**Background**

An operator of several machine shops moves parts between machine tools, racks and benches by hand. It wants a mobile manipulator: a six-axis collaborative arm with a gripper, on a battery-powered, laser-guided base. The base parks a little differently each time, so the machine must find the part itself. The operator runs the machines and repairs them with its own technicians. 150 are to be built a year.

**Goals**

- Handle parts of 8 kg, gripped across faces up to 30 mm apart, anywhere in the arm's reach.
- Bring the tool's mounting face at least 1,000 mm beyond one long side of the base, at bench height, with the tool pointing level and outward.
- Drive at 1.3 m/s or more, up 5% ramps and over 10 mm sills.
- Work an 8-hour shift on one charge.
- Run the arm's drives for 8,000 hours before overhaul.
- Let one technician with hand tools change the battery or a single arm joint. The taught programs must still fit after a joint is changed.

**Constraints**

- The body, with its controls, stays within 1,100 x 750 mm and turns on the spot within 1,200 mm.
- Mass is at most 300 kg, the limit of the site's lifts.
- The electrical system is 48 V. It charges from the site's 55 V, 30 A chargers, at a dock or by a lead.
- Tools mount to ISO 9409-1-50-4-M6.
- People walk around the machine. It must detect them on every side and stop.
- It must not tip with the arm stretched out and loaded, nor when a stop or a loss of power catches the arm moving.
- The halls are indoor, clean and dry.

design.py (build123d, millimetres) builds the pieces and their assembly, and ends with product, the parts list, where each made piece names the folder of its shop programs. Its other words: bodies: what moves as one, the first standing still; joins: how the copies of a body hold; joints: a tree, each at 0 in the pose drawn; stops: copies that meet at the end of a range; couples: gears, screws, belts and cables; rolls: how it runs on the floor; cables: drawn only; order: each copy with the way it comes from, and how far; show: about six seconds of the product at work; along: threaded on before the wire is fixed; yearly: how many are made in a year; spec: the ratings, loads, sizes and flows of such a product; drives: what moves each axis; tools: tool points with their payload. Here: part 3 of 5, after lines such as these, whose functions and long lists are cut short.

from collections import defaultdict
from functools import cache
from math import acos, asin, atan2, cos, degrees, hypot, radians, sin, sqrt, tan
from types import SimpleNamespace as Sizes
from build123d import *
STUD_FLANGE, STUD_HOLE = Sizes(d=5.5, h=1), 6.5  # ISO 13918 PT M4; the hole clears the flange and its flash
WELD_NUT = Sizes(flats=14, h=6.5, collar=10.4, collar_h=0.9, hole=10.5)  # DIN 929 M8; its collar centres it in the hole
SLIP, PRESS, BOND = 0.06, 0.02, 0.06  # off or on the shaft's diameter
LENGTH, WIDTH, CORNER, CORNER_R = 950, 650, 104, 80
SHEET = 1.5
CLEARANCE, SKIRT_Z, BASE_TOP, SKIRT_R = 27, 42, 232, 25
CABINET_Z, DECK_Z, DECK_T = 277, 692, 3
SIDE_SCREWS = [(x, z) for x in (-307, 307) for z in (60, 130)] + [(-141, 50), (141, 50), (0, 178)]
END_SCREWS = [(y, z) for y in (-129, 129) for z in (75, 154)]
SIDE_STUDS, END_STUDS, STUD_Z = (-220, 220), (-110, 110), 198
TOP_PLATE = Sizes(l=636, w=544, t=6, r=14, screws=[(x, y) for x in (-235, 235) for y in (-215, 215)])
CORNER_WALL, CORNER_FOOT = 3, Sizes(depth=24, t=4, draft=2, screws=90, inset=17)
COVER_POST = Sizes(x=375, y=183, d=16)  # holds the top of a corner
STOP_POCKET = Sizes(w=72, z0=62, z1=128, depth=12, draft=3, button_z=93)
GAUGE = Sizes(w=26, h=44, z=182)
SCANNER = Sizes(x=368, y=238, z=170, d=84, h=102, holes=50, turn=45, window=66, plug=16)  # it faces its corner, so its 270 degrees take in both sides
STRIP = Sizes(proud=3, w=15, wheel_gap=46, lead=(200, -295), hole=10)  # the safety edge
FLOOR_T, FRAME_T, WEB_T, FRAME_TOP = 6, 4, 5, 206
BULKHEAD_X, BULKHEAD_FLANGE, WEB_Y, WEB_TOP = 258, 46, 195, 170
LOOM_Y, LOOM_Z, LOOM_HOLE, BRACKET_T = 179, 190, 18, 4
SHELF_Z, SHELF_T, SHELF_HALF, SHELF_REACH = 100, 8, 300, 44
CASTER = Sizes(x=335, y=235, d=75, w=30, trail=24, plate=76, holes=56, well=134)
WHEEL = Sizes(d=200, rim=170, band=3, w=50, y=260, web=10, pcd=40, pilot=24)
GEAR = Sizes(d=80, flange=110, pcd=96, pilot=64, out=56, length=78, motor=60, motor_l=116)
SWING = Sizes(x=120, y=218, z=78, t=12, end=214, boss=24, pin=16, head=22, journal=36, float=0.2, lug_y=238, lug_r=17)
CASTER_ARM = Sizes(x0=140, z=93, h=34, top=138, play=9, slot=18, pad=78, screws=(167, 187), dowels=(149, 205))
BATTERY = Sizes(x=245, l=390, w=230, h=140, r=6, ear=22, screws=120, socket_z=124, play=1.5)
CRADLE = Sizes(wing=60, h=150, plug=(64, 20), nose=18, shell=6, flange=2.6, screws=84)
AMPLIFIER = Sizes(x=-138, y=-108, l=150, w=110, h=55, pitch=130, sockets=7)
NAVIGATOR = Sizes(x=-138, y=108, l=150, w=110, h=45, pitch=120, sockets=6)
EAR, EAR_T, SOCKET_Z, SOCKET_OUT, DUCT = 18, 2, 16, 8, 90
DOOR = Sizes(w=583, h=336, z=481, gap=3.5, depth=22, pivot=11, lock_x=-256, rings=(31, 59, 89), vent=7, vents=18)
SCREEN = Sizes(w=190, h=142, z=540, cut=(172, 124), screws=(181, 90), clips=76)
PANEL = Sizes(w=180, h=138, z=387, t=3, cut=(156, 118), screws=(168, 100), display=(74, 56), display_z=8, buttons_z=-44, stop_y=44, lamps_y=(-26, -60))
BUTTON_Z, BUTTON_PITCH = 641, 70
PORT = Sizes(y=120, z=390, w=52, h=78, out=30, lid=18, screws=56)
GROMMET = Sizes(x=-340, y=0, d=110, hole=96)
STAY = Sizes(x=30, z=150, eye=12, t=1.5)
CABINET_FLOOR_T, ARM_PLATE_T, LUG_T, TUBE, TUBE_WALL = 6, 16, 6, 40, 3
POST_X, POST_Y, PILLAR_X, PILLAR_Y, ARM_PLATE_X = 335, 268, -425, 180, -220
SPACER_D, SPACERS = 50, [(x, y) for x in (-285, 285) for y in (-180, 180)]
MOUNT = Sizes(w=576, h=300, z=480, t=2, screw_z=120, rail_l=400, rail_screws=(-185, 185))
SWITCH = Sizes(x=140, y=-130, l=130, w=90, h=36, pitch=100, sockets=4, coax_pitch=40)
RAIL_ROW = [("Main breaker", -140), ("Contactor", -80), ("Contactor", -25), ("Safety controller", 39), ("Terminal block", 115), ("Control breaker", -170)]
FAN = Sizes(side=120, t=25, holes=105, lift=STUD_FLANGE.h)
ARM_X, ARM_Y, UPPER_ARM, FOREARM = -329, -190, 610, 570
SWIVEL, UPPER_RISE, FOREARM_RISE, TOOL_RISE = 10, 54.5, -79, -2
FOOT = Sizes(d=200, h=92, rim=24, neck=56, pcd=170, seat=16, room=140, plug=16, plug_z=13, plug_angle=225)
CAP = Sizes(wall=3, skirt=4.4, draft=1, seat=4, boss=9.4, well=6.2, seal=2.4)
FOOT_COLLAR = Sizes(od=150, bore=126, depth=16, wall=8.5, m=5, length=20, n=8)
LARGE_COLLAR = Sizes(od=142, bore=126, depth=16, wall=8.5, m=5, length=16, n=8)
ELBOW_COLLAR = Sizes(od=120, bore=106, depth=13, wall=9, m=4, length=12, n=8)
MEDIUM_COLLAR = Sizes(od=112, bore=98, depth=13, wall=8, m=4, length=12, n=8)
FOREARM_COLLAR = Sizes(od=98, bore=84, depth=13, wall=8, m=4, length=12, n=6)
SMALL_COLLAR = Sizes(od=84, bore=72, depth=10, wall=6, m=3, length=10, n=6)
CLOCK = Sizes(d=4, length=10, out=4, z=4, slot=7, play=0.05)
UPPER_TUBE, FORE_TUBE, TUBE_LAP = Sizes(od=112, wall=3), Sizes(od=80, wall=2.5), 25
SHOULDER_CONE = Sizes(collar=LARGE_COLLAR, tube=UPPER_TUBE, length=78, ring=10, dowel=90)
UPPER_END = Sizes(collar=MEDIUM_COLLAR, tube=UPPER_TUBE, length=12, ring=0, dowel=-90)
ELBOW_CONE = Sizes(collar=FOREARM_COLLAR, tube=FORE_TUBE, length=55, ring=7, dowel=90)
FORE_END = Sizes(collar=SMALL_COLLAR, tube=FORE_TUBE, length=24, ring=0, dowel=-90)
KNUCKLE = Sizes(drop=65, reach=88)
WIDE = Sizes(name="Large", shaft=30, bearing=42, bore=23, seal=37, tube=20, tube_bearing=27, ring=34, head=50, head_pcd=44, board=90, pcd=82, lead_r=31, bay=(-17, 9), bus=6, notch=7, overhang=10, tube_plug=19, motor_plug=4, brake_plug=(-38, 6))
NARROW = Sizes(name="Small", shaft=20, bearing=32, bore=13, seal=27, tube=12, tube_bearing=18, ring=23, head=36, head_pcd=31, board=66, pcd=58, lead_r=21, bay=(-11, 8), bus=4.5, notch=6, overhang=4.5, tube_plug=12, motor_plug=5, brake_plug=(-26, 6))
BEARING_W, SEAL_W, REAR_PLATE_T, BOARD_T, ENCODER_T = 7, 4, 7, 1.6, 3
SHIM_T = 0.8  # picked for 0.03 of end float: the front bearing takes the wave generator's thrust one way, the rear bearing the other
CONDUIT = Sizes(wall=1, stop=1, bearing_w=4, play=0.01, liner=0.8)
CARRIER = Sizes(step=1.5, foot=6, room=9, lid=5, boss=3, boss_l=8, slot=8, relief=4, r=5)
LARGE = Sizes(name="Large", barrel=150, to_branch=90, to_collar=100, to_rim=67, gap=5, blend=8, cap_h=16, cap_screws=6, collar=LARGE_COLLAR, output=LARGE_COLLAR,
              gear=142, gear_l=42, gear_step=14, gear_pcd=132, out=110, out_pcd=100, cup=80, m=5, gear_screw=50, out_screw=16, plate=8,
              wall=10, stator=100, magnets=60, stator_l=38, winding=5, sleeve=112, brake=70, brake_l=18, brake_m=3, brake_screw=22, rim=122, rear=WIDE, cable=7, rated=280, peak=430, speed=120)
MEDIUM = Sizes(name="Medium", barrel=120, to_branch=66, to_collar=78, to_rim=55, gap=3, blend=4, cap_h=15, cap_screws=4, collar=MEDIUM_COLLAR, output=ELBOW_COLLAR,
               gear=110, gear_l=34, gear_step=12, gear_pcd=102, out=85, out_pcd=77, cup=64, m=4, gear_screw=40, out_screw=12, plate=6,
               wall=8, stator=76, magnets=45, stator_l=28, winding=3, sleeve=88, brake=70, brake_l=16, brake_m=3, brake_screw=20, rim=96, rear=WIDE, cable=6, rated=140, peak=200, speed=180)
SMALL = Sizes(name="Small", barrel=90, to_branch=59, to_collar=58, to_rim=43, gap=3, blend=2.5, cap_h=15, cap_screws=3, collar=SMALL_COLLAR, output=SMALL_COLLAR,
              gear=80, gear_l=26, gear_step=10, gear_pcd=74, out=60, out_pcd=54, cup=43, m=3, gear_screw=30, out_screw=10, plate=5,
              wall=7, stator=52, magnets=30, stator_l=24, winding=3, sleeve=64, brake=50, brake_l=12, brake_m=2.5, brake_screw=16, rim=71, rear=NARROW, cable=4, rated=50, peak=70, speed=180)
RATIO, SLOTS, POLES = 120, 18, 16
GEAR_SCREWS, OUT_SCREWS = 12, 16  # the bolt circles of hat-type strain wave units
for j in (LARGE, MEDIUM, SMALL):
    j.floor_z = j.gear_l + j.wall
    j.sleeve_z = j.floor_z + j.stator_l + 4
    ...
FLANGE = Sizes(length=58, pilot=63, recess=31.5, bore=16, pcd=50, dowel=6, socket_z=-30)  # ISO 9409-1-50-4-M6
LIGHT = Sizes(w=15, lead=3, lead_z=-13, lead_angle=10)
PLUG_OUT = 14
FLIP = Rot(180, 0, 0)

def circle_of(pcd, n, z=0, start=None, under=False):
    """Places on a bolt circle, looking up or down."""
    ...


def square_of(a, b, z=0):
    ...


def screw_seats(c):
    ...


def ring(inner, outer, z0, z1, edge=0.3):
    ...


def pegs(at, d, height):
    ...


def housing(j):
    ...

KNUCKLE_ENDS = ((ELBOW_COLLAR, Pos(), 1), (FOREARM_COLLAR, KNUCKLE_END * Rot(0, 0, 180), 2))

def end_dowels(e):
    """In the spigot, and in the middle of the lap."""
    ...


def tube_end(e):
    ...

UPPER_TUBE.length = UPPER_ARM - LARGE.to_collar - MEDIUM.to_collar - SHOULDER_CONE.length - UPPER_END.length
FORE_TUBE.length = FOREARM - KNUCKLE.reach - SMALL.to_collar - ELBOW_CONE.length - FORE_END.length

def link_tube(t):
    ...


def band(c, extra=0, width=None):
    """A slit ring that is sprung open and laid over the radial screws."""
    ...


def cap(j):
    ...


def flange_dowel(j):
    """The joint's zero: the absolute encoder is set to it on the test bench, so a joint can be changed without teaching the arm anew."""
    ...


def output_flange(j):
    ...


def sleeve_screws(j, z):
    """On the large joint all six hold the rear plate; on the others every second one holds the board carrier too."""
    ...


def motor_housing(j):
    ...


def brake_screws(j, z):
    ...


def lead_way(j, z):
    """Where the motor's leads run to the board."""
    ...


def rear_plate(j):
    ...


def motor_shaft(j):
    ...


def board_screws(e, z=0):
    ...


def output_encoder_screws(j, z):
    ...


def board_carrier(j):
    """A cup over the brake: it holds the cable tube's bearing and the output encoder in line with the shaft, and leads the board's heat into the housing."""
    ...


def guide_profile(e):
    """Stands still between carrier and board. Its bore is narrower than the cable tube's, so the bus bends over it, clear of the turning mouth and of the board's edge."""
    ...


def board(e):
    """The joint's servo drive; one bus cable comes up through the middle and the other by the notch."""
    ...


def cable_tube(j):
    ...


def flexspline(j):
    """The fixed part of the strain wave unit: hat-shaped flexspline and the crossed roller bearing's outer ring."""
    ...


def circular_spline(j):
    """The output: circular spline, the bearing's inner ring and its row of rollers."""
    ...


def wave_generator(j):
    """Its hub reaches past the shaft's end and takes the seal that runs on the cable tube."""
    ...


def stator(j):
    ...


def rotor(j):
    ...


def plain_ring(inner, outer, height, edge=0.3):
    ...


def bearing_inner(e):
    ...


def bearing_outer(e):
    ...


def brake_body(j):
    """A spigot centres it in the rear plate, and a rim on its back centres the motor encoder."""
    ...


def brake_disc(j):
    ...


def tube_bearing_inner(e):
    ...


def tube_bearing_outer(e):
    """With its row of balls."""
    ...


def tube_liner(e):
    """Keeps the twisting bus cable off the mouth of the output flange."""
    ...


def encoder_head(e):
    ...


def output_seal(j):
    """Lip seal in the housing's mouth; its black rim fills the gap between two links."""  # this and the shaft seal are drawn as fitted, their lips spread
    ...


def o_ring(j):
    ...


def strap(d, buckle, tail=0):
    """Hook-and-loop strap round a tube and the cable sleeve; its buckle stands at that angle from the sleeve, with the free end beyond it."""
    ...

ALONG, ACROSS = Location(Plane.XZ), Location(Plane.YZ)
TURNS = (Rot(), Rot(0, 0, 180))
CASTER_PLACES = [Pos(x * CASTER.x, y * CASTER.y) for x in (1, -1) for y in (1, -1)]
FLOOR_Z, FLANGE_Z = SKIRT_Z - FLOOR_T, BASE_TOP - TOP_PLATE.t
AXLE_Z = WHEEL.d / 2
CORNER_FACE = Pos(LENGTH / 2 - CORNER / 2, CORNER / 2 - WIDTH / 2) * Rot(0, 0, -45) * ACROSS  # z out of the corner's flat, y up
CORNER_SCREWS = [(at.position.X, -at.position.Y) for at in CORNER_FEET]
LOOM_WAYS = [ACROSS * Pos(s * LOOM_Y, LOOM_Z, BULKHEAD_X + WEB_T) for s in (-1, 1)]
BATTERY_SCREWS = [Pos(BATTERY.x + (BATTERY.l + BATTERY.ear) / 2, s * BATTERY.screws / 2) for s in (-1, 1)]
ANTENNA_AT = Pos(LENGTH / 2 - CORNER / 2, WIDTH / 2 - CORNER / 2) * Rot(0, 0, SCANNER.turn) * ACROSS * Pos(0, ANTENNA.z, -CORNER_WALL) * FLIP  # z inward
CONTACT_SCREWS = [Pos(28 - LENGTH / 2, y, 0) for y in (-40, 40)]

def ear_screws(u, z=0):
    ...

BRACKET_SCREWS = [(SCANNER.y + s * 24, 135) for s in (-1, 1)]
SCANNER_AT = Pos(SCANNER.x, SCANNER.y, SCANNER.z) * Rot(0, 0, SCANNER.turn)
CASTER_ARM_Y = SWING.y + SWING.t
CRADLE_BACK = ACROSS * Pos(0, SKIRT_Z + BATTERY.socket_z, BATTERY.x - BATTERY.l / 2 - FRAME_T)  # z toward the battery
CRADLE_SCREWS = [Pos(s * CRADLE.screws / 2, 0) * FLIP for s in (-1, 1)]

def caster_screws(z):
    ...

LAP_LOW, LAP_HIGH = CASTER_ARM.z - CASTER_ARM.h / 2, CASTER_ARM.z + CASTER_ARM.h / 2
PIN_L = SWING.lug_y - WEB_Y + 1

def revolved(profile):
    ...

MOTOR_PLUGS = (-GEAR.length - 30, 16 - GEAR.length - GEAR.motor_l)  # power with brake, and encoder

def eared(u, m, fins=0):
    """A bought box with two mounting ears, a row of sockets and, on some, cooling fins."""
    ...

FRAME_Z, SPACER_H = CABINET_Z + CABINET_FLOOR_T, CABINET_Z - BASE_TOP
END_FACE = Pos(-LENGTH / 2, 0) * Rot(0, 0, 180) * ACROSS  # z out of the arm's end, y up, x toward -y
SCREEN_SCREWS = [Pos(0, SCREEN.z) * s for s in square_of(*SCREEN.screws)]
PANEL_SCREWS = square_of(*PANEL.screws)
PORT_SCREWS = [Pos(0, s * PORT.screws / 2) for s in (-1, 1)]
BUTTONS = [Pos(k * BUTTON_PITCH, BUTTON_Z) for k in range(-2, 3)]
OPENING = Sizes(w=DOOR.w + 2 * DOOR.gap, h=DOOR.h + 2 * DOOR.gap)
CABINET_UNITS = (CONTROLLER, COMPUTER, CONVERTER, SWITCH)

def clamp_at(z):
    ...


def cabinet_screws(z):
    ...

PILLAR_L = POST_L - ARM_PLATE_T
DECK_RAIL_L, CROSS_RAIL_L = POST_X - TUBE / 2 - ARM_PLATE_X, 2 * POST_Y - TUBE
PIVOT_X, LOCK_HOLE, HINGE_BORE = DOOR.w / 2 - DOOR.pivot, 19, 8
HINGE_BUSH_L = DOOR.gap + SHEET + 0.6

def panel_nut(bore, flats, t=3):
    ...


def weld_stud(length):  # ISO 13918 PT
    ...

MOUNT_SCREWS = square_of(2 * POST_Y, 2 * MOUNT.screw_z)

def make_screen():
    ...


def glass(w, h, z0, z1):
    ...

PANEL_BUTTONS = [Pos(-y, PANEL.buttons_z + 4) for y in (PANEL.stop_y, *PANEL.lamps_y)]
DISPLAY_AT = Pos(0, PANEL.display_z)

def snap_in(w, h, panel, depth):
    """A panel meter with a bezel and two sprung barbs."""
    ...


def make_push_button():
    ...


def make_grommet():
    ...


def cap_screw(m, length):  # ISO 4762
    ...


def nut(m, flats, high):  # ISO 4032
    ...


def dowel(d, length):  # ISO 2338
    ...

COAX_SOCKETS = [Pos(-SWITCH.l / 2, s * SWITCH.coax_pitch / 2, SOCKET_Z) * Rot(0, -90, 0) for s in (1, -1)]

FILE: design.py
def make_network_switch():
    with BuildPart() as part:
        add(eared(SWITCH, 5))
        pegs(COAX_SOCKETS, 8, SOCKET_OUT)  # SMA
    return part.part


def make_touchscreen():
    return make_screen()


def make_touchscreen_glass():
    return glass(SCREEN.w - 20, SCREEN.h - 16, 4, 5.5)


def make_status_display():
    return snap_in(*PANEL.display, PANEL.t, 20)


def make_status_display_glass():
    return glass(PANEL.display[0] - 4, PANEL.display[1] - 4, 2, 2.6)


def make_start_button():
    return make_push_button()


def make_button_nut():
    return panel_nut(22, 27)


def make_lock_nut():
    return panel_nut(LOCK_HOLE, 24)


def make_deck_grommet():
    return make_grommet()


def make_weld_stud_m4x10():
    return weld_stud(10)


def make_weld_stud_m4x30():
    return weld_stud(30)


def make_weld_nut_m8():
    with BuildPart() as part:
        add(nut(8, WELD_NUT.flats, WELD_NUT.h))
        ring(8, WELD_NUT.collar, -WELD_NUT.collar_h, 0, edge=0)
    return part.part


def make_stay_eye():
    return plain_ring(STUD_HOLE, STAY.eye, STAY.t)


def make_sealing_screw_m3x10():
    return cap_screw(3, 10)


def make_nut_m4():
    return nut(4, 7, 3.2)


def make_flange_nut_m4():
    with BuildPart() as part:
        add(nut(4, 7, 4.6))
        ring(4, 10, 0, 1, edge=0)
    return part.part


def make_shoulder_cone():
    return tube_end(SHOULDER_CONE)


def make_upper_arm_end():
    return tube_end(UPPER_END)


def make_elbow_cone():
    return tube_end(ELBOW_CONE)


def make_forearm_end():
    return tube_end(FORE_END)


def make_upper_arm_tube():
    return link_tube(UPPER_TUBE)


def make_forearm_tube():
    return link_tube(FORE_TUBE)


def make_foot_band():
    return band(FOOT_COLLAR)


def make_shoulder_band():
    return band(LARGE_COLLAR)


def make_upper_arm_ring():
    return band(LARGE_COLLAR, SHOULDER_CONE.ring)


def make_upper_arm_band():
    return band(MEDIUM_COLLAR)


def make_elbow_band():
    return band(ELBOW_COLLAR)


def make_forearm_ring():
    return band(FOREARM_COLLAR, ELBOW_CONE.ring)


@cache
def make_wrist_band():
    return band(SMALL_COLLAR)


def make_light_ring():
    return band(SMALL_COLLAR, width=LIGHT.w)


def make_large_housing():
    return housing(LARGE)


def make_large_cap():
    return cap(LARGE)


def make_large_output_flange():
    return output_flange(LARGE)


def make_large_motor_housing():
    return motor_housing(LARGE)


def make_large_rear_plate():
    return rear_plate(LARGE)


def make_large_motor_shaft():
    return motor_shaft(LARGE)


def make_large_cable_tube():
    return cable_tube(LARGE)


def make_large_flexspline():
    return flexspline(LARGE)


def make_large_circular_spline():
    return circular_spline(LARGE)


def make_large_wave_generator():
    return wave_generator(LARGE)


def make_large_stator():
    return stator(LARGE)


def make_large_rotor():
    return rotor(LARGE)


def make_large_brake():
    return brake_body(LARGE)


def make_large_brake_disc():
    return brake_disc(LARGE)


def make_j1_brake():
    return brake_body(LARGE)


def make_j1_brake_disc():
    return brake_disc(LARGE)


def make_large_output_seal():
    return output_seal(LARGE)


def make_large_o_ring():
    return o_ring(LARGE)


def make_large_lead_bush():
    return plain_ring(LARGE.cable - 0.8, LARGE.cable + 1 - BOND, REAR_PLATE_T + 2, 0)


def make_large_board_carrier():
    return board_carrier(LARGE)


def make_medium_housing():
    return housing(MEDIUM)


def make_medium_cap():
    return cap(MEDIUM)


def make_medium_output_flange():
    return output_flange(MEDIUM)


def make_medium_motor_housing():
    return motor_housing(MEDIUM)


def make_medium_rear_plate():
    return rear_plate(MEDIUM)


def make_medium_motor_shaft():
    return motor_shaft(MEDIUM)


def make_medium_cable_tube():
    return cable_tube(MEDIUM)


def make_medium_flexspline():
    return flexspline(MEDIUM)


def make_medium_circular_spline():
    return circular_spline(MEDIUM)


def make_medium_wave_generator():
    return wave_generator(MEDIUM)


def make_medium_stator():
    return stator(MEDIUM)


def make_medium_rotor():
    return rotor(MEDIUM)


def make_medium_brake():
    return brake_body(MEDIUM)


def make_medium_brake_disc():
    return brake_disc(MEDIUM)


def make_medium_output_seal():
    return output_seal(MEDIUM)


def make_medium_o_ring():
    return o_ring(MEDIUM)


def make_medium_lead_bush():
    return plain_ring(MEDIUM.cable - 0.8, MEDIUM.cable + 1 - BOND, REAR_PLATE_T + 2, 0)


def make_medium_board_carrier():
    return board_carrier(MEDIUM)


def make_small_housing():
    return housing(SMALL)


def make_small_cap():
    return cap(SMALL)


def make_small_output_flange():
    return output_flange(SMALL)


def make_small_motor_housing():
    return motor_housing(SMALL)


def make_small_rear_plate():
    return rear_plate(SMALL)


def make_small_motor_shaft():
    return motor_shaft(SMALL)


def make_small_cable_tube():
    return cable_tube(SMALL)


def make_small_flexspline():
    return flexspline(SMALL)


def make_small_circular_spline():
    return circular_spline(SMALL)


def make_small_wave_generator():
    return wave_generator(SMALL)


def make_small_stator():
    return stator(SMALL)


def make_small_rotor():
    return rotor(SMALL)


def make_small_brake():
    return brake_body(SMALL)


def make_small_brake_disc():
    return brake_disc(SMALL)


def make_small_output_seal():
    return output_seal(SMALL)


def make_small_o_ring():
    return o_ring(SMALL)


def make_small_lead_bush():
    return plain_ring(SMALL.cable - 0.8, SMALL.cable + 1 - BOND, REAR_PLATE_T + 2, 0)


def make_small_board_carrier():
    return board_carrier(SMALL)


def make_large_driver_board():
    return board(WIDE)


def make_large_bearing_inner_ring():
    return bearing_inner(WIDE)


def make_large_bearing_outer_ring():
    return bearing_outer(WIDE)


def make_large_shim():
    return plain_ring(WIDE.bearing - 4.5, WIDE.bearing - 0.2, SHIM_T, 0)


def make_large_shaft_seal():
    return plain_ring(WIDE.shaft, WIDE.seal, SEAL_W)


def make_large_tube_liner():
    return tube_liner(WIDE)


def make_large_cable_guide():
    return revolved(guide_profile(WIDE))


def make_large_tube_seal():
    return plain_ring(WIDE.tube, WIDE.shaft - 2, SEAL_W)


def make_large_tube_bearing_inner_ring():
    return tube_bearing_inner(WIDE)


def make_large_tube_bearing_outer_ring():
    return tube_bearing_outer(WIDE)


def make_large_motor_encoder():
    return encoder_head(WIDE)


def make_large_motor_encoder_ring():
    return plain_ring(WIDE.shaft - 4, WIDE.ring, ENCODER_T)


def make_large_output_encoder():
    return encoder_head(WIDE)


def make_large_output_encoder_ring():
    return plain_ring(WIDE.tube - PRESS, WIDE.ring, ENCODER_T)


def make_small_driver_board():
    return board(NARROW)


def make_small_bearing_inner_ring():
    return bearing_inner(NARROW)


def make_small_bearing_outer_ring():
    return bearing_outer(NARROW)


def make_small_shim():
    return plain_ring(NARROW.bearing - 4.5, NARROW.bearing - 0.2, SHIM_T, 0)


def make_small_shaft_seal():
    return plain_ring(NARROW.shaft, NARROW.seal, SEAL_W)


def make_small_tube_liner():
    return tube_liner(NARROW)


def make_small_cable_guide():
    return revolved(guide_profile(NARROW))


def make_small_tube_seal():
    return plain_ring(NARROW.tube, NARROW.shaft - 2, SEAL_W)


def make_small_tube_bearing_inner_ring():
    return tube_bearing_inner(NARROW)


def make_small_tube_bearing_outer_ring():
    return tube_bearing_outer(NARROW)


def make_small_motor_encoder():
    return encoder_head(NARROW)


def make_small_motor_encoder_ring():
    return plain_ring(NARROW.shaft - 4, NARROW.ring, ENCODER_T)


def make_small_output_encoder():
    return encoder_head(NARROW)


def make_small_output_encoder_ring():
    return plain_ring(NARROW.tube - PRESS, NARROW.ring, ENCODER_T)


def make_blanking_plug():
    return revolved([(0, 0), (FOOT.plug / 2 + 0.1, 0), (FOOT.plug / 2 + 0.1, 8, 0.5), (0, 8)])


def make_upper_arm_strap():
    return strap(UPPER_TUBE.od, -95)


def make_forearm_strap():
    return strap(FORE_TUBE.od, 170, 20)


def make_dowel_8x24():
    return dowel(8, 24)


def make_dowel_4x10():
    return dowel(CLOCK.d, CLOCK.length)


def make_dowel_6x16():
    return dowel(6, 16)


# ================================================================ where each copy stands, and the order in which it is fitted
places, bodies, joins, order = defaultdict(list), {"frame": []}, [], []
joints, couples, drives, stops, cables = [], [], [], [], []
X, Y, Z = (1, 0, 0), (0, 1, 0), (0, 0, 1)
BACK_X, BACK_Y, BACK_Z = (-1, 0, 0), (0, -1, 0), (0, 0, -1)
SCREW_NAMES = {"cap": "Screw", "button": "Button screw", "sunk": "Sunk screw"}


def point(at, *p):
    return [round(v, 4) for v in (at * Pos(*p)).position] if p else [round(v, 4) for v in at.position]


def way(at, v=Z):
    return [round(c, 6) for c in (at * Pos(*v)).position - at.position]


def put(piece, at, body="frame"):
    places[piece].append(at)
    name = f"{piece}-{len(places[piece])}"
    bodies.setdefault(body, []).append(name)
    return name


def fit(copies, at=None, side=Z, travel=60):
    """One step: the copies come from that side of the frame at."""
    step = {"put": [copies] if isinstance(copies, str) else list(copies)}
    return step | {"from": way(at, side), "travel": travel} if at else step


def fit_by(copies, at, *moves):
    return fit(copies) | {"path": [way(at, m) for m in moves]}


def group(name, *steps):
    order.append({"group": name, "steps": list(steps)})
    return "@" + name


def screws(kind, m, length, seats, body="frame"):
    return [put(f"{SCREW_NAMES[kind]} M{m}x{length}", s, body) for s in seats]


def drive_in(kind, m, length, seats, body="frame", travel=None):
    """Parallel screws, in one step."""
    return fit(screws(kind, m, length, seats, body), seats[0], Z, travel or length + 30)


def join(a, b, how):
    joins.append([a, b, how])


def weld_on(piece, seats, host, body="frame"):
    """Studs, by capacitor discharge, or nuts, by projection welding."""
    names = [put(piece, s, body) for s in seats]
    for name in names:
        join(name, host, "weld")
    return names


def hinge(name, on, moves, at, axis=Z, **more):
    joints.append({"name": name, "type": "hinge", "on": on, "moves": moves, "at": point(at), "axis": way(at, axis)} | more)


def outward(side, x, y, z):
    """A place on the left (1) or right (-1) side: z outward, y up."""
    return Pos(x, side * y, z) * Rot(-90 * side, 0, 0) * Rot(0, 0, 90 + 90 * side)


# ---------------------------------------------------------------- chassis: MIG welded
HOME = Pos()
chassis_floor = put("Chassis floor", Pos(0, 0, FLOOR_Z))
bulkheads = [put("Bulkhead", turn) for turn in TURNS]
webs, lugs, cover_posts, end_frames, side_frames = [], [], [], [], []
for side in (1, -1):
    webs.append(put("Web", Pos(0, side * (WEB_Y + WEB_T / 2) + WEB_T / 2) * ALONG))
    lugs.append(put("Pivot lug", Pos(SWING.x, side * (SWING.lug_y + WEB_T / 2) + WEB_T / 2) * ALONG))  # tacked on a dummy pin that is screwed to the web
shelves = [put(piece, turn * at) for piece, turn in zip(("Front tie", "Caster shelf"), TURNS) for at in (Pos(0, 0, SHELF_Z), Pos(0, 0, SHELF_Z + SHELF_T) * FLIP)]
cradle = put("Battery cradle", HOME)
join(cradle, chassis_floor, "weld")
for turn in TURNS:
    cover_posts += [put("Cover post", turn * Pos(COVER_POST.x, s * COVER_POST.y, SHELF_Z + SHELF_T)) for s in (1, -1)]
    end_frames.append(put("End frame", turn * Pos(LENGTH / 2 - SHEET - FRAME_T, 0) * ACROSS))
    side_frames.append(put("Side frame", turn * Pos(0, SHEET + FRAME_T - WIDTH / 2) * ALONG))
for k, turn in enumerate(TURNS):
    for piece in (webs[k], lugs[k], bulkheads[k], end_frames[k], side_frames[k]):
        join(piece, chassis_floor, "weld")
    for bulkhead in bulkheads:
        join(webs[k], bulkhead, "weld")
        join(side_frames[k], bulkhead, "weld")
for k, shelf in enumerate(shelves):
    for piece in (bulkheads[k // 2], end_frames[k // 2], cover_posts[k]):
        join(shelf, piece, "weld")
order += [fit(chassis_floor), fit(cradle, HOME, Z, 100)]
for k, (web, side) in enumerate(zip(webs, (1, -1)), 1):
    seat = outward(side, SWING.x, WEB_Y, SWING.z) * FLIP
    order.append(fit(group(f"web {k}", fit(web), fit(weld_on("Weld nut M8", [seat], web), seat, Z, 20)), HOME, Z, 200))
order.append(fit(lugs, HOME, Z, 200))
for k, (bulkhead, turn) in enumerate(zip(bulkheads, TURNS), 1):
    nuts = weld_on("Weld nut M8", [turn * Pos(x, y, FLANGE_Z - WEB_T) * FLIP for x, y in TOP_PLATE.screws if x > 0], bulkhead)
    order.append(fit(group(f"bulkhead {k}", fit(bulkhead), fit(nuts, HOME, BACK_Z, 20)), turn, X, 250))
order += [fit(shelves, HOME, Z, 200), fit(end_frames, HOME, Z, 200), fit(side_frames, HOME, Z, 200), fit(cover_posts, HOME, Z, 130)]
for bulkhead, turn in zip(bulkheads, TURNS):
    liners = [put("Loom grommet", turn * at) for at in LOOM_WAYS]
    for liner in liners:
        join(liner, bulkhead, "press")
    floor_liner = put("Floor grommet", turn * Pos(*STRIP.lead, SKIRT_Z))
    join(floor_liner, chassis_floor, "press")
    order += [fit(liners, turn, X, 20), fit(floor_liner, HOME, Z, 200)]

# ---------------------------------------------------------------- battery, rockers, casters
# The battery slides in and out by the front hatch, and plugs itself in as it meets the cradle
order += [fit(put("Battery plug", CRADLE_BACK), HOME, BACK_X, 40), drive_in("cap", 4, 6, [CRADLE_BACK * s * Pos(0, 0, CRADLE.flange) for s in CRADLE_SCREWS])]
order += [fit(put("Battery", Pos(BATTERY.x, 0, SKIRT_Z)), HOME, X, 450), drive_in("cap", 6, 8, [Pos(0, 0, SKIRT_Z + EAR_T) * s for s in BATTERY_SCREWS], travel=220)]
for piece, u in (("Wheel amplifier", AMPLIFIER), ("Navigation controller", NAVIGATOR)):
    order += [fit(put(piece, Pos(u.x, u.y, SKIRT_Z)), HOME, Z, 220), drive_in("cap", 5, 8, ear_screws(u, SKIRT_Z + EAR_T), travel=220)]
order += [fit(put("Charge contacts", Pos(0, 0, SKIRT_Z)), HOME, BACK_X, 60), drive_in("button", 5, 12, [Pos(0, 0, FLOOR_Z) * s * FLIP for s in CONTACT_SCREWS])]


def rocker_stop(edge, play):
    """The angle at which an edge of the caster arm meets the end of its slot."""
    x, z = BULKHEAD_X + WEB_T - SWING.x, edge + play - SWING.z
    return round(degrees(atan2(z, x) - asin((edge - SWING.z) / hypot(x, z))), 2)


# 3.6 degrees each way let a drive wheel stand 14 above or below the line of its casters; the foot of a 5% ramp asks 8.4
ROCK = [rocker_stop(LAP_LOW, -CASTER_ARM.play), rocker_stop(LAP_HIGH, CASTER_ARM.play)]
rolling, motor_plugs = [], {}

for name, side in (("left", 1), ("right", -1)):
    rocker, wheel_body = f"{name} rocker", f"{name} wheel"
    pivot, pin_at = (outward(side, SWING.x, y, SWING.z) for y in (SWING.y, WEB_Y + WEB_T))
    face, hub_at = (outward(side, 0, y, AXLE_Z) for y in (SWING.y - SWING.t / 2, WHEEL.y))
    arm, nose = (put(piece, Pos(0, side * y + SWING.t / 2) * ALONG, rocker) for piece, y in (("Swing arm", SWING.y), ("Caster arm", CASTER_ARM_Y)))
    boss, pad = put("Pivot boss", pivot, rocker), put("Caster pad", Pos(CASTER.x, side * CASTER.y, SHELF_Z), rocker)
    motor, output = put("Wheel drive", face, rocker), put("Wheel drive output", face, wheel_body)
    hub, tyre_band, tyre = (put(piece, hub_at, wheel_body) for piece in ("Wheel hub", "Tyre band", "Tyre"))
    pins = [put("Dowel 8x24", outward(side, x, SWING.y - SWING.t / 2, CASTER_ARM.z), rocker) for x in CASTER_ARM.dowels]
    for a, b, how in ((boss, arm, "press"), (tyre_band, hub, "glue"), (pad, nose, "weld"), (pins[0], arm, "press"), (pins[1], arm, "press")):
        join(a, b, how)
    wheel = group(f"{name} tyre", fit(hub), fit([tyre_band, tyre], hub_at, Z, 60))
    running = group(f"{name} drive", fit(arm), fit(boss, pivot, Z, 40), fit([motor, output], face, BACK_Z, 40),
                    drive_in("cap", 6, 20, [face * s for s in circle_of(GEAR.pcd, 4, -8, under=True)], rocker, 200), fit(wheel, hub_at, Z, 40),
                    drive_in("cap", 6, 20, [hub_at * s for s in circle_of(WHEEL.pcd, 6, WHEEL.web - WHEEL.w / 2)], wheel_body, 70))
    front = group(f"{name} caster arm", fit(pad), fit(nose, HOME, Z, 50))
    order += [fit(running, HOME, Z, 240), fit(put("Pivot pin", pin_at), pivot, Z, 130), drive_in("cap", 8, 60, [pin_at * Pos(0, 0, PIN_L)], travel=150),
              fit(front, HOME, X, 340), fit(pins, pivot, Z, 120),
              drive_in("cap", 8, 25, [outward(side, x, CASTER_ARM_Y + SWING.t / 2, CASTER_ARM.z) for x in CASTER_ARM.screws], rocker, 120)]
    hinge(f"{name} suspension", "frame", rocker, Pos(pivot.position), BACK_Y, range=ROCK, holds_by="load")
    hinge(f"{name} wheel", rocker, wheel_body, Pos(hub_at.position), Y)
    stops += [{"joint": f"{name} suspension", "at": end, "between": [nose, bulkheads[0]]} for end in ROCK]
    drives.append({"joint": f"{name} wheel", "by": [motor, output], "rated": 24, "peak": 70, "speed": 850, "brake": True})  # 1.27 N m x 20 x 0.94; 1.5 m/s
    rolling.append([f"{name} wheel", tyre])
    motor_plugs[rocker] = [face * Pos(0, GEAR.motor / 2 + PLUG_OUT, z) for z in MOTOR_PLUGS]

for k, (at, carrier) in enumerate(zip(CASTER_PLACES, ("left rocker", "right rocker", "frame", "frame")), 1):
    axle, plate_at = at * Pos(-CASTER.trail, 0, CASTER.d / 2) * Rot(-90, 0, 0), at if carrier == "frame" else at * Rot(0, 0, -45)
    unit = [put("Caster plate", plate_at, carrier), put("Caster fork", at, f"caster {k} fork"), put("Caster wheel", axle, f"caster {k} wheel")]
    seats = [plate_at * s * FLIP for s in caster_screws(SHELF_Z - 4)]
    over_wheel = [fit_by(screws("button", 8, 12, [seats.pop(1)]), HOME, (0, 0, -14), (0, 32, 0), (0, 0, -100))] if carrier == "frame" else []  # driven with the fork swung aside
    order += [fit(unit, HOME, BACK_Z, 120), drive_in("button", 8, 12, seats, carrier, 120), *over_wheel]
    hinge(f"caster {k} swivel", carrier, f"caster {k} fork", at * Pos(0, 0, SHELF_Z - 12))
    hinge(f"caster {k} roll", f"caster {k} fork", f"caster {k} wheel", axle)
    rolling.append([f"caster {k} roll", unit[2]])

# ---------------------------------------------------------------- scanners and skirt
for k, turn in enumerate(TURNS, 1):
    at = turn * SCANNER_AT
    scanner = group(f"scanner {k}", fit(put("Scanner bracket", turn * Pos(0, SCANNER.y))), fit([put(piece, at) for piece in ("Laser scanner", "Scanner lamp")], at, Z, 30),
                    drive_in("cap", 5, 12, [at * s for s in circle_of(SCANNER.holes, 4, -BRACKET_T, under=True)]))
    order += [fit(scanner, HOME, Z, 150), drive_in("cap", 5, 10, [turn * ACROSS * Pos(y, z, BULKHEAD_X + WEB_T + BRACKET_T) for y, z in BRACKET_SCREWS], travel=220)]
    for piece, at, face, studs in (("Side rail", turn * Rot(0, 0, 90), WIDTH / 2, SIDE_STUDS), ("End rail", turn, LENGTH / 2, END_STUDS)):
        rail, seats = put(piece, at), [at * ACROSS * Pos(y, STUD_Z, face - SHEET) for y in studs]
        welded = weld_on("Weld stud M4x10", seats, rail)
        order += [fit(group(f"{piece} {k}".lower(), fit(rail), fit(welded, at, BACK_X, 150)), at, X, 160),
                  fit_by([put("Flange nut M4", s * Pos(0, 0, -FRAME_T) * FLIP) for s in seats], at, (-10, 0, 0))]


def panel_control(pieces, at, panel):
    """A 22 mm control comes from the front, its nut from behind."""
    return [fit([put(piece, at) for piece in pieces], at, Z, 40), fit(put("Button nut", at * Pos(0, 0, -panel) * FLIP), at, BACK_Z, 40)]


for k, (piece, turn, hand) in enumerate((("Scanner corner", TURNS[0], 1), ("Scanner corner", TURNS[1], 1), ("Plain corner", TURNS[0], -1), ("Button corner", TURNS[1], -1)), 1):
    cover, feet = put(piece, turn), [turn * Pos(x, hand * y, SKIRT_Z) * FLIP for x, y in CORNER_SCREWS]
    inserts = [put("Insert M4", f) for f in feet]
    for insert in inserts:
        join(insert, cover, "press")  # knurled and set with heat
    steps = [fit(cover), fit(inserts, HOME, BACK_Z, 20)]
    if piece == "Scanner corner":
        antenna = put("Antenna", turn * ANTENNA_AT)
        join(antenna, cover, "glue")
        steps.append(fit(antenna, turn * ANTENNA_AT, Z, 20))
    if piece == "Button corner":
        CORNER_AT = turn * CORNER_FACE
        gauge = put("Battery gauge", CORNER_AT * Pos(0, GAUGE.z))
        join(gauge, cover, "snap")
        steps += [*panel_control(["Stop button", "Corner stop collar"], CORNER_AT * Pos(0, STOP_POCKET.button_z, -STOP_POCKET.depth), CORNER_WALL), fit(gauge, CORNER_AT, Z, 40)]
    order += [fit(group(f"corner {k}", *steps), turn, (1, 0.2 * hand * (piece != "Scanner corner"), 0), 200), drive_in("button", 4, 10, [f * Pos(0, 0, FLOOR_T) for f in feet]),
              drive_in("button", 4, 10, [turn * Pos(COVER_POST.x, hand * COVER_POST.y, BASE_TOP)])]
for turn, end in zip(TURNS, ("Front hatch", "Dock hatch")):
    for piece, at, seats in (("Side hatch", turn * Pos(0, SHEET - WIDTH / 2) * ALONG, SIDE_SCREWS), (end, turn * Pos(LENGTH / 2 - SHEET, 0) * ACROSS, END_SCREWS)):
        order += [fit(put(piece, at), at, Z, 30), drive_in("button", 4, 6, [at * Pos(x, y, SHEET) for x, y in seats])]
    strip = put("Edge strip", turn * Pos(0, 0, CLEARANCE))
    join(strip, chassis_floor, "glue")
    order.append(fit(strip, HOME, BACK_Z, 40))
top_plate, duct_rings = put("Top plate", Pos(0, 0, FLANGE_Z)), [put("Duct grommet", Pos(0, 0, z)) for z in (BASE_TOP, FRAME_Z)]
join(duct_rings[0], top_plate, "press")
lid = group("top plate", fit(top_plate), fit([put("Cabinet spacer", Pos(x, y, BASE_TOP)) for x, y in SPACERS], HOME, Z, 60), drive_in("cap", 10, 20, [Pos(x, y, FLANGE_Z) * FLIP for x, y in SPACERS]))
order += [fit(lid, HOME, Z, 60), drive_in("button", 8, 20, [Pos(x, y, BASE_TOP) for x, y in TOP_PLATE.screws]), fit(duct_rings[0], HOME, Z, 30)]

# ---------------------------------------------------------------- cabinet: frame MIG welded, shell and deck TIG welded and ground
floor = put("Cabinet floor", Pos(0, 0, CABINET_Z))
pillars = [put("Pillar", Pos(x, s * y, FRAME_Z)) for x, y in ((PILLAR_X, PILLAR_Y), (-POST_X, POST_Y)) for s in (-1, 1)]
posts = [put("Post", Pos(POST_X, s * POST_Y, FRAME_Z)) for s in (-1, 1)]
RAIL_Z = DECK_Z - DECK_T - TUBE / 2
arm_plate = put("Arm plate", Pos(0, 0, FRAME_Z + PILLAR_L))
deck_rails = [put("Deck rail", Pos(ARM_PLATE_X, s * POST_Y, RAIL_Z) * Rot(0, 90, 0)) for s in (-1, 1)]
cross_rail = put("Cross rail", Pos(POST_X, -CROSS_RAIL_L / 2, RAIL_Z) * Rot(-90, 0, 0))
shell, deck = put("Cabinet shell", HOME), put("Deck", Pos(0, 0, DECK_Z - DECK_T))
for piece in pillars + posts + [shell]:
    join(piece, floor, "weld")
for piece in pillars + deck_rails:
    join(piece, arm_plate, "weld")
for rail, upright in zip(deck_rails, posts):
    join(rail, upright, "weld")
    join(cross_rail, upright, "weld")
join(deck, shell, "weld")
join(duct_rings[1], floor, "press")
DOORS = {"right": Pos(0, -WIDTH / 2, DOOR.z) * ALONG, "left": Pos(0, WIDTH / 2, DOOR.z) * Rot(180, 0, 0) * ALONG}
fittings = []
for at in DOORS.values():
    for piece, spot in [("Strike", at)] + [("Hinge lug", at * Pos(PIVOT_X, s * OPENING.h / 2, -DOOR.pivot) * Rot(-90 * s, 0, 0)) for s in (-1, 1)]:
        name = put(piece, spot)
        join(name, shell, "weld")
        fittings.append(fit(name, at, BACK_Z, 60))
MOUNT_AT = Pos(POST_X - TUBE / 2, 0, MOUNT.z) * Rot(0, 0, 180) * ACROSS
mount_studs = [stud for upright in posts for stud in weld_on("Weld stud M4x10", [MOUNT_AT * s * FLIP for s in MOUNT_SCREWS if (s.position.X > 0) == (upright == posts[0])], upright)]


def stay_end(seat, host, body="frame"):
    """The eye of a door's stay, on a stud."""
    return [fit(weld_on("Weld stud M4x10", [seat], host, body), seat, BACK_Z, 20), fit(put("Stay eye", seat * FLIP, body), seat, BACK_Z, 20),
            fit(put("Flange nut M4", seat * Pos(0, 0, -STAY.t) * FLIP, body), seat, BACK_Z, 20)]


RAIL_STAYS = [Pos(STAY.x, s * POST_Y, RAIL_Z - TUBE / 2) for s in (-1, 1)]
DOOR_STAYS = [at * Pos(STAY.x, s * STAY.z, -SHEET) for at, s in zip(DOORS.values(), (1, -1))]
cabinet = group("cabinet", fit(floor), fit(pillars + posts, HOME, Z, 30), fit(arm_plate, HOME, Z, 40), fit(deck_rails, HOME, Z, 60), fit(cross_rail, HOME, Z, 60),
                fit(mount_studs, HOME, BACK_X, 20), *stay_end(RAIL_STAYS[0], deck_rails[0]), *stay_end(RAIL_STAYS[1], deck_rails[1]),
                fit(group("shell", fit(shell), *fittings), HOME, Z, 450), fit(deck, HOME, Z, 30))
order += [fit(cabinet, HOME, Z, 60), drive_in("cap", 10, 20, [Pos(x, y, FRAME_Z) for x, y in SPACERS]), fit_by(duct_rings[1], HOME, (0, 0, 80), (0, -WIDTH, 0))]


def by_the_door(copies, z):
    """What is fitted behind the end wall at the height z comes through the door opening."""
    return fit_by(copies, HOME, (45, 0, 0), (300, 0, DOOR.z - z), (0, -WIDTH, 0))


def behind(at, seats):
    return [at * s * Pos(0, 0, -SHEET) * FLIP for s in seats]


screen_at, panel_at, port_at = END_FACE * Pos(0, SCREEN.z), END_FACE * Pos(0, PANEL.z), END_FACE * Pos(-PORT.y, PORT.z)
for piece, at in zip(["Key switch"] + 4 * ["Push button"], BUTTONS):
    control = [put(piece, END_FACE * at)] + ([put("Key", END_FACE * at)] if piece == "Key switch" else [])
    order += [fit(control, END_FACE, Z, 40), by_the_door(put("Button nut", *behind(END_FACE, [at])), BUTTON_Z)]
order += [fit([put(piece, screen_at) for piece in ("Touchscreen", "Touchscreen gasket", "Touchscreen glass")], END_FACE, Z, 50), by_the_door(screws("cap", 3, 6, behind(END_FACE, SCREEN_SCREWS)), SCREEN.z)]
panel_face = panel_at * Pos(0, 0, PANEL.t)
panel, display = put("Control panel", panel_at), [put(piece, panel_face * DISPLAY_AT) for piece in ("Status display", "Status display glass")]
join(display[0], panel, "snap")
steps = [fit(panel), fit(weld_on("Weld stud M4x10", [panel_at * s for s in PANEL_SCREWS], panel), END_FACE, BACK_Z, 20), fit(display, END_FACE, Z, 40)]
for pieces, at in zip((["Stop button", "Stop collar"], ["Push button"], ["Start button"]), PANEL_BUTTONS):
    steps += panel_control(pieces, panel_face * at, PANEL.t)
order += [fit(group("control panel", *steps), END_FACE, Z, 50), by_the_door([put("Flange nut M4", s) for s in behind(panel_at, PANEL_SCREWS)], PANEL.z),
          fit(put("Charge port", port_at), END_FACE, Z, 40), by_the_door(screws("cap", 3, 6, behind(port_at, PORT_SCREWS)), PORT.z)]

RAIL_AT = MOUNT_AT * Pos(0, 0, MOUNT.t)
plate, din_rail = put("Mounting plate", MOUNT_AT), put("DIN rail", RAIL_AT)
steps = [fit(plate), fit(din_rail, RAIL_AT, Z, 20), drive_in("button", 4, 8, [RAIL_AT * Pos(x, 0, 1) for x in MOUNT.rail_screws]),
         fit([put("Nut M4", MOUNT_AT * Pos(x, 0) * FLIP) for x in MOUNT.rail_screws], MOUNT_AT, BACK_Z, 20)]
for piece, x in RAIL_ROW:
    name = put(piece, RAIL_AT * Pos(x, 0))
    join(name, din_rail, "snap")
    steps.append(fit(name, RAIL_AT, Z, 30))
order += [fit_by(group("switchgear", *steps), HOME, (-12, 0, 0), (0, 0, 6), (-48, 0, 0), (0, -WIDTH, 0)), fit_by([put("Flange nut M4", RAIL_AT * s) for s in MOUNT_SCREWS], HOME, (-150, 0, 0), (0, -WIDTH, 0))]
for piece, u in zip(("Arm controller", "Computer", "Converter", "Network switch"), CABINET_UNITS):
    out = (0, WIDTH / 2 * (1 if u.y > 0 else -1), 0)
    order += [fit_by(put(piece, Pos(u.x, u.y, FRAME_Z)), HOME, (0, 0, 40), out), fit_by(screws("button", 5, 8, ear_screws(u, FRAME_Z + EAR_T)), HOME, (0, 0, 120), out)]
order += [fit_by(put("Cable clamp", clamp_at(FRAME_Z)), HOME, (0, 0, 200), (200, 0, 0), (0, -WIDTH, 0)),
          fit_by(screws("button", 5, 8, cabinet_screws(FRAME_Z + EAR_T)[-1:]), HOME, (0, 0, 200), (200, 0, 0), (0, -WIDTH, 0))]


def by_the_deck(copies, at, move):
    stations = [(at * Pos(*move)).position, Vector(0, 200 if at.position.Y > 0 else -200, 560), Vector(GROMMET.x, GROMMET.y, 560), Vector(GROMMET.x, GROMMET.y, DECK_Z + 60)]
    return fit_by(copies, HOME, *[tuple(b - a) for a, b in zip([at.position, *stations], stations)])


DOOR_SWING = round(degrees(atan2(DOOR.pivot + DOOR.gap, DOOR.pivot) + acos(DOOR.pivot / hypot(DOOR.pivot + DOOR.gap, DOOR.pivot))), 1)
for k, (name, at) in enumerate(DOORS.items(), 1):
    body, lock_at = f"{name} door", at * Pos(DOOR.lock_x, 0)
    door, lock, cam = put("Door", at, body), put("Lock body", lock_at, body), put("Lock cam", lock_at, f"{name} lock")
    fan_seats = [at * s for s in square_of(FAN.holes, FAN.holes, -SHEET)]
    studs, cushion = weld_on("Weld stud M4x30", fan_seats, door, body), put("Door cushion", at)
    join(cushion, f"Strike-{k}", "glue")
    pivots = [at * Pos(PIVOT_X, s * OPENING.h / 2, -DOOR.pivot) * Rot(90 * s, 0, 0) for s in (-1, 1)]
    leaf = group(body, fit(door), fit(studs, at, BACK_Z, 40), fit(put("Fan", at * Pos(0, 0, -SHEET - FAN.lift) * FLIP, body), at, BACK_Z, 50),
                 fit([put("Nut M4", s * Pos(0, 0, -FAN.t - FAN.lift) * FLIP, body) for s in fan_seats], at, BACK_Z, 20),
                 fit(lock, at, Z, 40), fit(put("Lock nut", lock_at * Pos(0, 0, -SHEET) * FLIP, body), at, BACK_Z, 40),
                 *stay_end(DOOR_STAYS[k - 1], door, body), *[fit(put("Hinge bush", p), p, BACK_Z, 20) for p in pivots])
    heads = [p * Pos(0, 0, HINGE_BUSH_L) for p in pivots]
    order += [fit(cushion, at, Z, 60), fit(leaf, at, Z, 60), *[by_the_deck(screws("cap", 5, 12, [h]), h, (0, 0, 40)) for h in heads], by_the_deck(cam, lock_at, (0, 0, -100))]
    hinge(f"{name} lock", body, f"{name} lock", lock_at, range=[0, 90], holds_by=[lock, cam])
    hinge(body, "frame", body, at * Pos(PIVOT_X, 0, -DOOR.pivot), Y, range=[0, DOOR_SWING], after={f"{name} lock": 90}, holds_by="hand")  # its stay comes taut at 95 degrees, before this end
    stops += [{"joint": body, "at": 0, "between": [door, cushion]}, {"joint": body, "at": DOOR_SWING, "between": [door, shell]}]
grommet = put("Deck grommet", Pos(GROMMET.x, GROMMET.y, DECK_Z))
join(grommet, deck, "press")
order.append(fit(grommet, HOME, Z, 30))

# ---------------------------------------------------------------- arm
ARM = Pos(ARM_X, ARM_Y, DECK_Z) * Rot(0, 0, SWIVEL)  # x forward, y along the shoulder's axis


def heading(angle):
    return Vector(cos(radians(angle)), 0, sin(radians(angle)))


def stand(origin, branch, rear):
    return ARM * Location(Plane(origin, x_dir=branch, z_dir=rear))


UPPER, FORE, ALONG_TOOL, TOOL_UP, SIDEWAYS = heading(UPPER_RISE), heading(FOREARM_RISE), heading(TOOL_RISE), heading(TOOL_RISE + 90), Vector(Y)
SHOULDER = Vector(0, LARGE.to_collar + LARGE.gap + LARGE.to_branch, FOOT.h + LARGE.gap + LARGE.to_branch)
ELBOW = SHOULDER + UPPER * UPPER_ARM
ELBOW_OUT = ELBOW - SIDEWAYS * (MEDIUM.to_branch + MEDIUM.gap)
WRIST_STEP = SMALL.to_branch + SMALL.gap + SMALL.to_collar
WRIST_1 = ELBOW_OUT - SIDEWAYS * KNUCKLE.drop + FORE * FOREARM
WRIST_2 = WRIST_1 + SIDEWAYS * WRIST_STEP
WRIST_3 = WRIST_2 + TOOL_UP * WRIST_STEP
J1 = stand((0, 0, FOOT.h + LARGE.gap), Y, Z)
J2 = stand(SHOULDER - SIDEWAYS * LARGE.to_branch, UPPER, Y)
J3 = stand(ELBOW - SIDEWAYS * MEDIUM.to_branch, -UPPER, Y)
KNUCKLE_AT = stand(ELBOW_OUT, FORE, Y)
J4 = stand(WRIST_1 + SIDEWAYS * SMALL.to_branch, -FORE, BACK_Y)
J5 = stand(WRIST_2 + TOOL_UP * SMALL.to_branch, BACK_Y, -TOOL_UP)
J6 = stand(WRIST_3 + ALONG_TOOL * SMALL.to_branch, -TOOL_UP, -ALONG_TOOL)
FLANGE_AT = J6 * Pos(0, 0, -SMALL.gap)
FOOT_AT = Pos(ARM_X, ARM_Y, DECK_Z)
TOOL = stand(WRIST_3 + ALONG_TOOL * (SMALL.to_branch + SMALL.gap + FLANGE.length), ALONG_TOOL, TOOL_UP)


def clock_dowel(seat, host, body, out):
    pin = put("Dowel 4x10", seat * Pos(0, 0, out - CLOCK.length), body)
    join(pin, host, "press")
    return fit(pin, seat, Z, 20)


def build_joint(axis, j, at, body, mouth, output_body, sense):
    """Builds one joint aside. The housing stands at `at`; its output flange lies in the collar at `mouth` and turns with or against the axis."""
    e, out, spin, travel = j.rear, mouth * Pos(0, 0, j.gap), f"{axis} rotor", j.to_branch + j.barrel
    own = lambda piece, z=0, on=body: put(f"{j.name} {piece}", at * Pos(0, 0, z), on)
    rear = lambda piece, z, on=body: put(f"{e.name} {piece}", at * Pos(0, 0, z), on)
    on_top = lambda seats: [at * s for s in seats]
    motor, shaft, magnets, coils = own("motor housing"), own("motor shaft", on=spin), own("rotor", on=spin), own("stator")
    front, back = ([rear("bearing outer ring", z), rear("bearing inner ring", z, spin)] for z in (j.gear_l, j.sleeve_z - 2))
    liner = put(f"{j.name} lead bush", at * lead_way(j, j.sleeve_z - 2), body)
    brake_name = "J1 brake" if axis == "J1" else f"{j.name} brake"
    plate, brake = own("rear plate"), [put(brake_name, at, body), put(f"{brake_name} disc", at, spin)]
    encoder, shaft_seal = [rear("motor encoder", j.encoder_z), rear("motor encoder ring", j.encoder_z + 0.5, spin)], rear("shaft seal", j.seal_z)
    gear, tube_seal = [own("flexspline"), put(f"{j.name} circular spline", out, output_body), own("wave generator", on=spin)], rear("tube seal", 5 - SEAL_W, spin)
    casting, seal, flange = own("housing"), own("output seal"), put(f"{j.name} output flange", out, output_body)
    conduit, carrier = put(f"{j.name} cable tube", out * Pos(0, 0, CONDUIT.stop - j.plate), output_body), own("board carrier")
    mouth_liner = put(f"{e.name} tube liner", out * Pos(0, 0, -j.plate), output_body)
    steady = [rear("tube bearing outer ring", j.lid_z), rear("tube bearing inner ring", j.lid_z, output_body)]
    reader, scale_ring = put(f"{e.name} output encoder", at * Pos(0, 0, j.lid_z - ENCODER_T) * Rot(0, 0, 90), body), rear("output encoder ring", j.lid_z - ENCODER_T - 0.5, output_body)
    for a, b, how in ((coils, motor, "glue"), (magnets, shaft, "glue"), (front[0], motor, "glue"), (front[1], shaft, "press"), (back[1], shaft, "press"), (brake[1], shaft, "press"),
                      (encoder[1], shaft, "glue"), (gear[2], shaft, "press"), (shaft_seal, motor, "press"), (tube_seal, gear[2], "press"), (seal, casting, "press"), (conduit, flange, "glue"),
                      (steady[0], carrier, "glue"), (liner, plate, "glue"), (scale_ring, conduit, "press"), (mouth_liner, flange, "press")):
        join(a, b, how)
    spindle = group(f"{axis} shaft", fit(shaft), fit([magnets, coils], at, Z, 90), fit(back, at, Z, 50))
    cartridge = group(f"{axis} motor", fit(motor), fit(front, at, Z, 70), fit(spindle, at, Z, 110), fit(rear("shim", j.sleeve_z - 2 + BEARING_W), at, Z, 40), fit(plate, at, Z, 50), fit(liner, at, Z, 20),
                      drive_in("cap", 3, 12, on_top(sleeve_screws(j, j.step_z)[:: 1 if j is LARGE else 2]), body),
                      fit(brake, at, Z, 40), drive_in("cap", j.brake_m, j.brake_screw, on_top(brake_screws(j, j.encoder_z)), body),
                      fit(encoder, at, Z, 20), drive_in("cap", 2, 6, on_top(circle_of(e.head_pcd, 2, j.encoder_z + ENCODER_T)), body), fit(shaft_seal, at, BACK_Z, 50))
    output = group(f"{axis} output", fit(flange), clock_dowel(out * flange_dowel(j), flange, output_body, CLOCK.out), fit(conduit, at, Z, 20), fit(mouth_liner, at, BACK_Z, 30))
    support = group(f"{axis} carrier", fit(carrier), fit(steady, at, BACK_Z, 40), fit(reader, at, BACK_Z, 40), drive_in("cap", 2, 6, on_top(output_encoder_screws(j, j.lid_z - ENCODER_T)), body))
    cooling = [fit(put("Gap pad", at * Pos(0, 0, j.sink_z), body), at, Z, 50)] if e is WIDE else []
    for step in cooling:
        join(step["put"][0], carrier, "glue")  # by its own tacky face
    cap_at = at * j.rim_at
    lid = group(f"{axis} cap", fit(put(f"{j.name} cap", cap_at, body)), fit(put(f"{j.name} O-ring", cap_at * Pos(0, 0, 0.6), body), cap_at, BACK_Z, 10))
    built = group(axis, fit(casting), fit(cartridge, at, BACK_Z, travel), fit(gear, at, BACK_Z, 60),
                  drive_in("cap", j.m, j.gear_screw, on_top(circle_of(j.gear_pcd, GEAR_SCREWS, j.gear_step, under=True)), body), fit(tube_seal, at, BACK_Z, 20), fit(seal, at, BACK_Z, 20),
                  fit(output, at, BACK_Z, travel), drive_in("cap", j.m, j.out_screw, [out * s for s in circle_of(j.out_pcd, OUT_SCREWS, -j.plate, under=True)], output_body),
                  fit(scale_ring, at, Z, 60), fit(support, at, Z, 90), drive_in("cap", 3, 12 if j is LARGE else 18, on_top(circle_of(e.pcd, 3, j.step_z + CARRIER.foot)), body, 90),
                  fit(rear("cable guide", j.sink_z), at, Z, 50), *cooling, fit(rear("driver board", j.board_z), at, Z, 50), drive_in("cap", 3, 8, on_top(board_screws(e, j.board_z + BOARD_T)), body, 50))
    closing.extend([fit(lid, cap_at, Z, 30), fit([put("Sealing screw M3x10", cap_at * s, body) for s in circle_of(j.cap_pcd, j.cap_screws, CAP.seat)], cap_at, Z, 40)])
    hinge(spin, body, spin, at * Pos(0, 0, j.floor_z))
    couples.append({"follows": spin, "drive": axis, "ratio": sense * (RATIO + 1), "between": [gear[2], gear[0 if j is LARGE else 1]], "unit": True})
    drives.append({"joint": axis, "by": [coils, magnets], "rated": j.rated, "peak": j.peak, "speed": j.speed, "brake": True})
    return built


def lock(c, mouth, body, piece):
    """The radial screws of a collar, and the band over them."""
    steps = [drive_in("sunk", c.m, c.length, [mouth * s], body, 30) for s in screw_seats(c)]
    cover = put(piece, mouth, body)
    banded.append((cover, c, mouth))
    return steps + [fit(cover) | {"in_place": "opened"}]


def link(name, body, first, last, ends, pipe):
    """A tube bonded onto its two turned ends, and pinned while the adhesive is wet."""
    (a, cone), (b, end) = ends
    pieces = put(a, first, body), put(pipe, first * Pos(0, 0, cone.length), body), put(b, last, body)
    steps = [fit(pieces[0]), fit(pieces[1], first, Z, 40), fit(pieces[2], first, Z, 40)]
    for piece, at, e in ((pieces[0], first, cone), (pieces[2], last, end)):
        join(piece, pieces[1], "glue")
        steps += [clock_dowel(at * seat, piece, body, out) for seat, out in zip(end_dowels(e), (CLOCK.out, 0))]
    return pieces[1], group(name, *steps)


closing, banded = [], []
FOOT_MOUTH, FOREARM_MOUTH = FOOT_AT * Pos(0, 0, FOOT.h), KNUCKLE_AT * KNUCKLE_ENDS[1][1]
M1, M2, M3, M4, M5, M6 = (at * j.collar_at for at, j in ((J1, LARGE), (J2, LARGE), (J3, MEDIUM), (J4, SMALL), (J5, SMALL), (J6, SMALL)))
# Only the two braked tyres hold the base against J1: at a friction of 0.6, 120 N m or more with the arm folded, and 39 with 8 kg stretched out over the rear right corner.
# The controller ramps J1, in stops too, with 100 N m at most, and with less as the lighter tyre unloads, down to 35. J1 bears no weight, so its brake has light springs and gives 36.
# It ramps J2 and J3 at 150 degrees/s2 and keeps the tool under 1 m/s: the centre of pressure then stays within 200 of the middle and behind the pivots.
# If the supply fails, their brakes, set to 1.25 and 1.3 times the greatest weight, take it 230 to the side; swinging forward from high up, they lift the rear casters by about 1 mm
built = [build_joint("J1", LARGE, J1, "shoulder", FOOT_MOUTH, "frame", -1), build_joint("J2", LARGE, J2, "upper arm", M1, "shoulder", -1),
         build_joint("J3", MEDIUM, J3, "upper arm", KNUCKLE_AT, "forearm", 1), build_joint("J4", SMALL, J4, "forearm", M5, "wrist 1", -1),
         build_joint("J5", SMALL, J5, "wrist 1", M6, "wrist 2", -1), build_joint("J6", SMALL, J6, "wrist 2", FLANGE_AT, "tool", -1)]
upper_tube, upper_link = link("upper arm link", "upper arm", M2, M3, (("Shoulder cone", SHOULDER_CONE), ("Upper arm end", UPPER_END)), "Upper arm tube")
fore_tube, fore_link = link("forearm link", "forearm", FOREARM_MOUTH, M4, (("Elbow cone", ELBOW_CONE), ("Forearm end", FORE_END)), "Forearm tube")
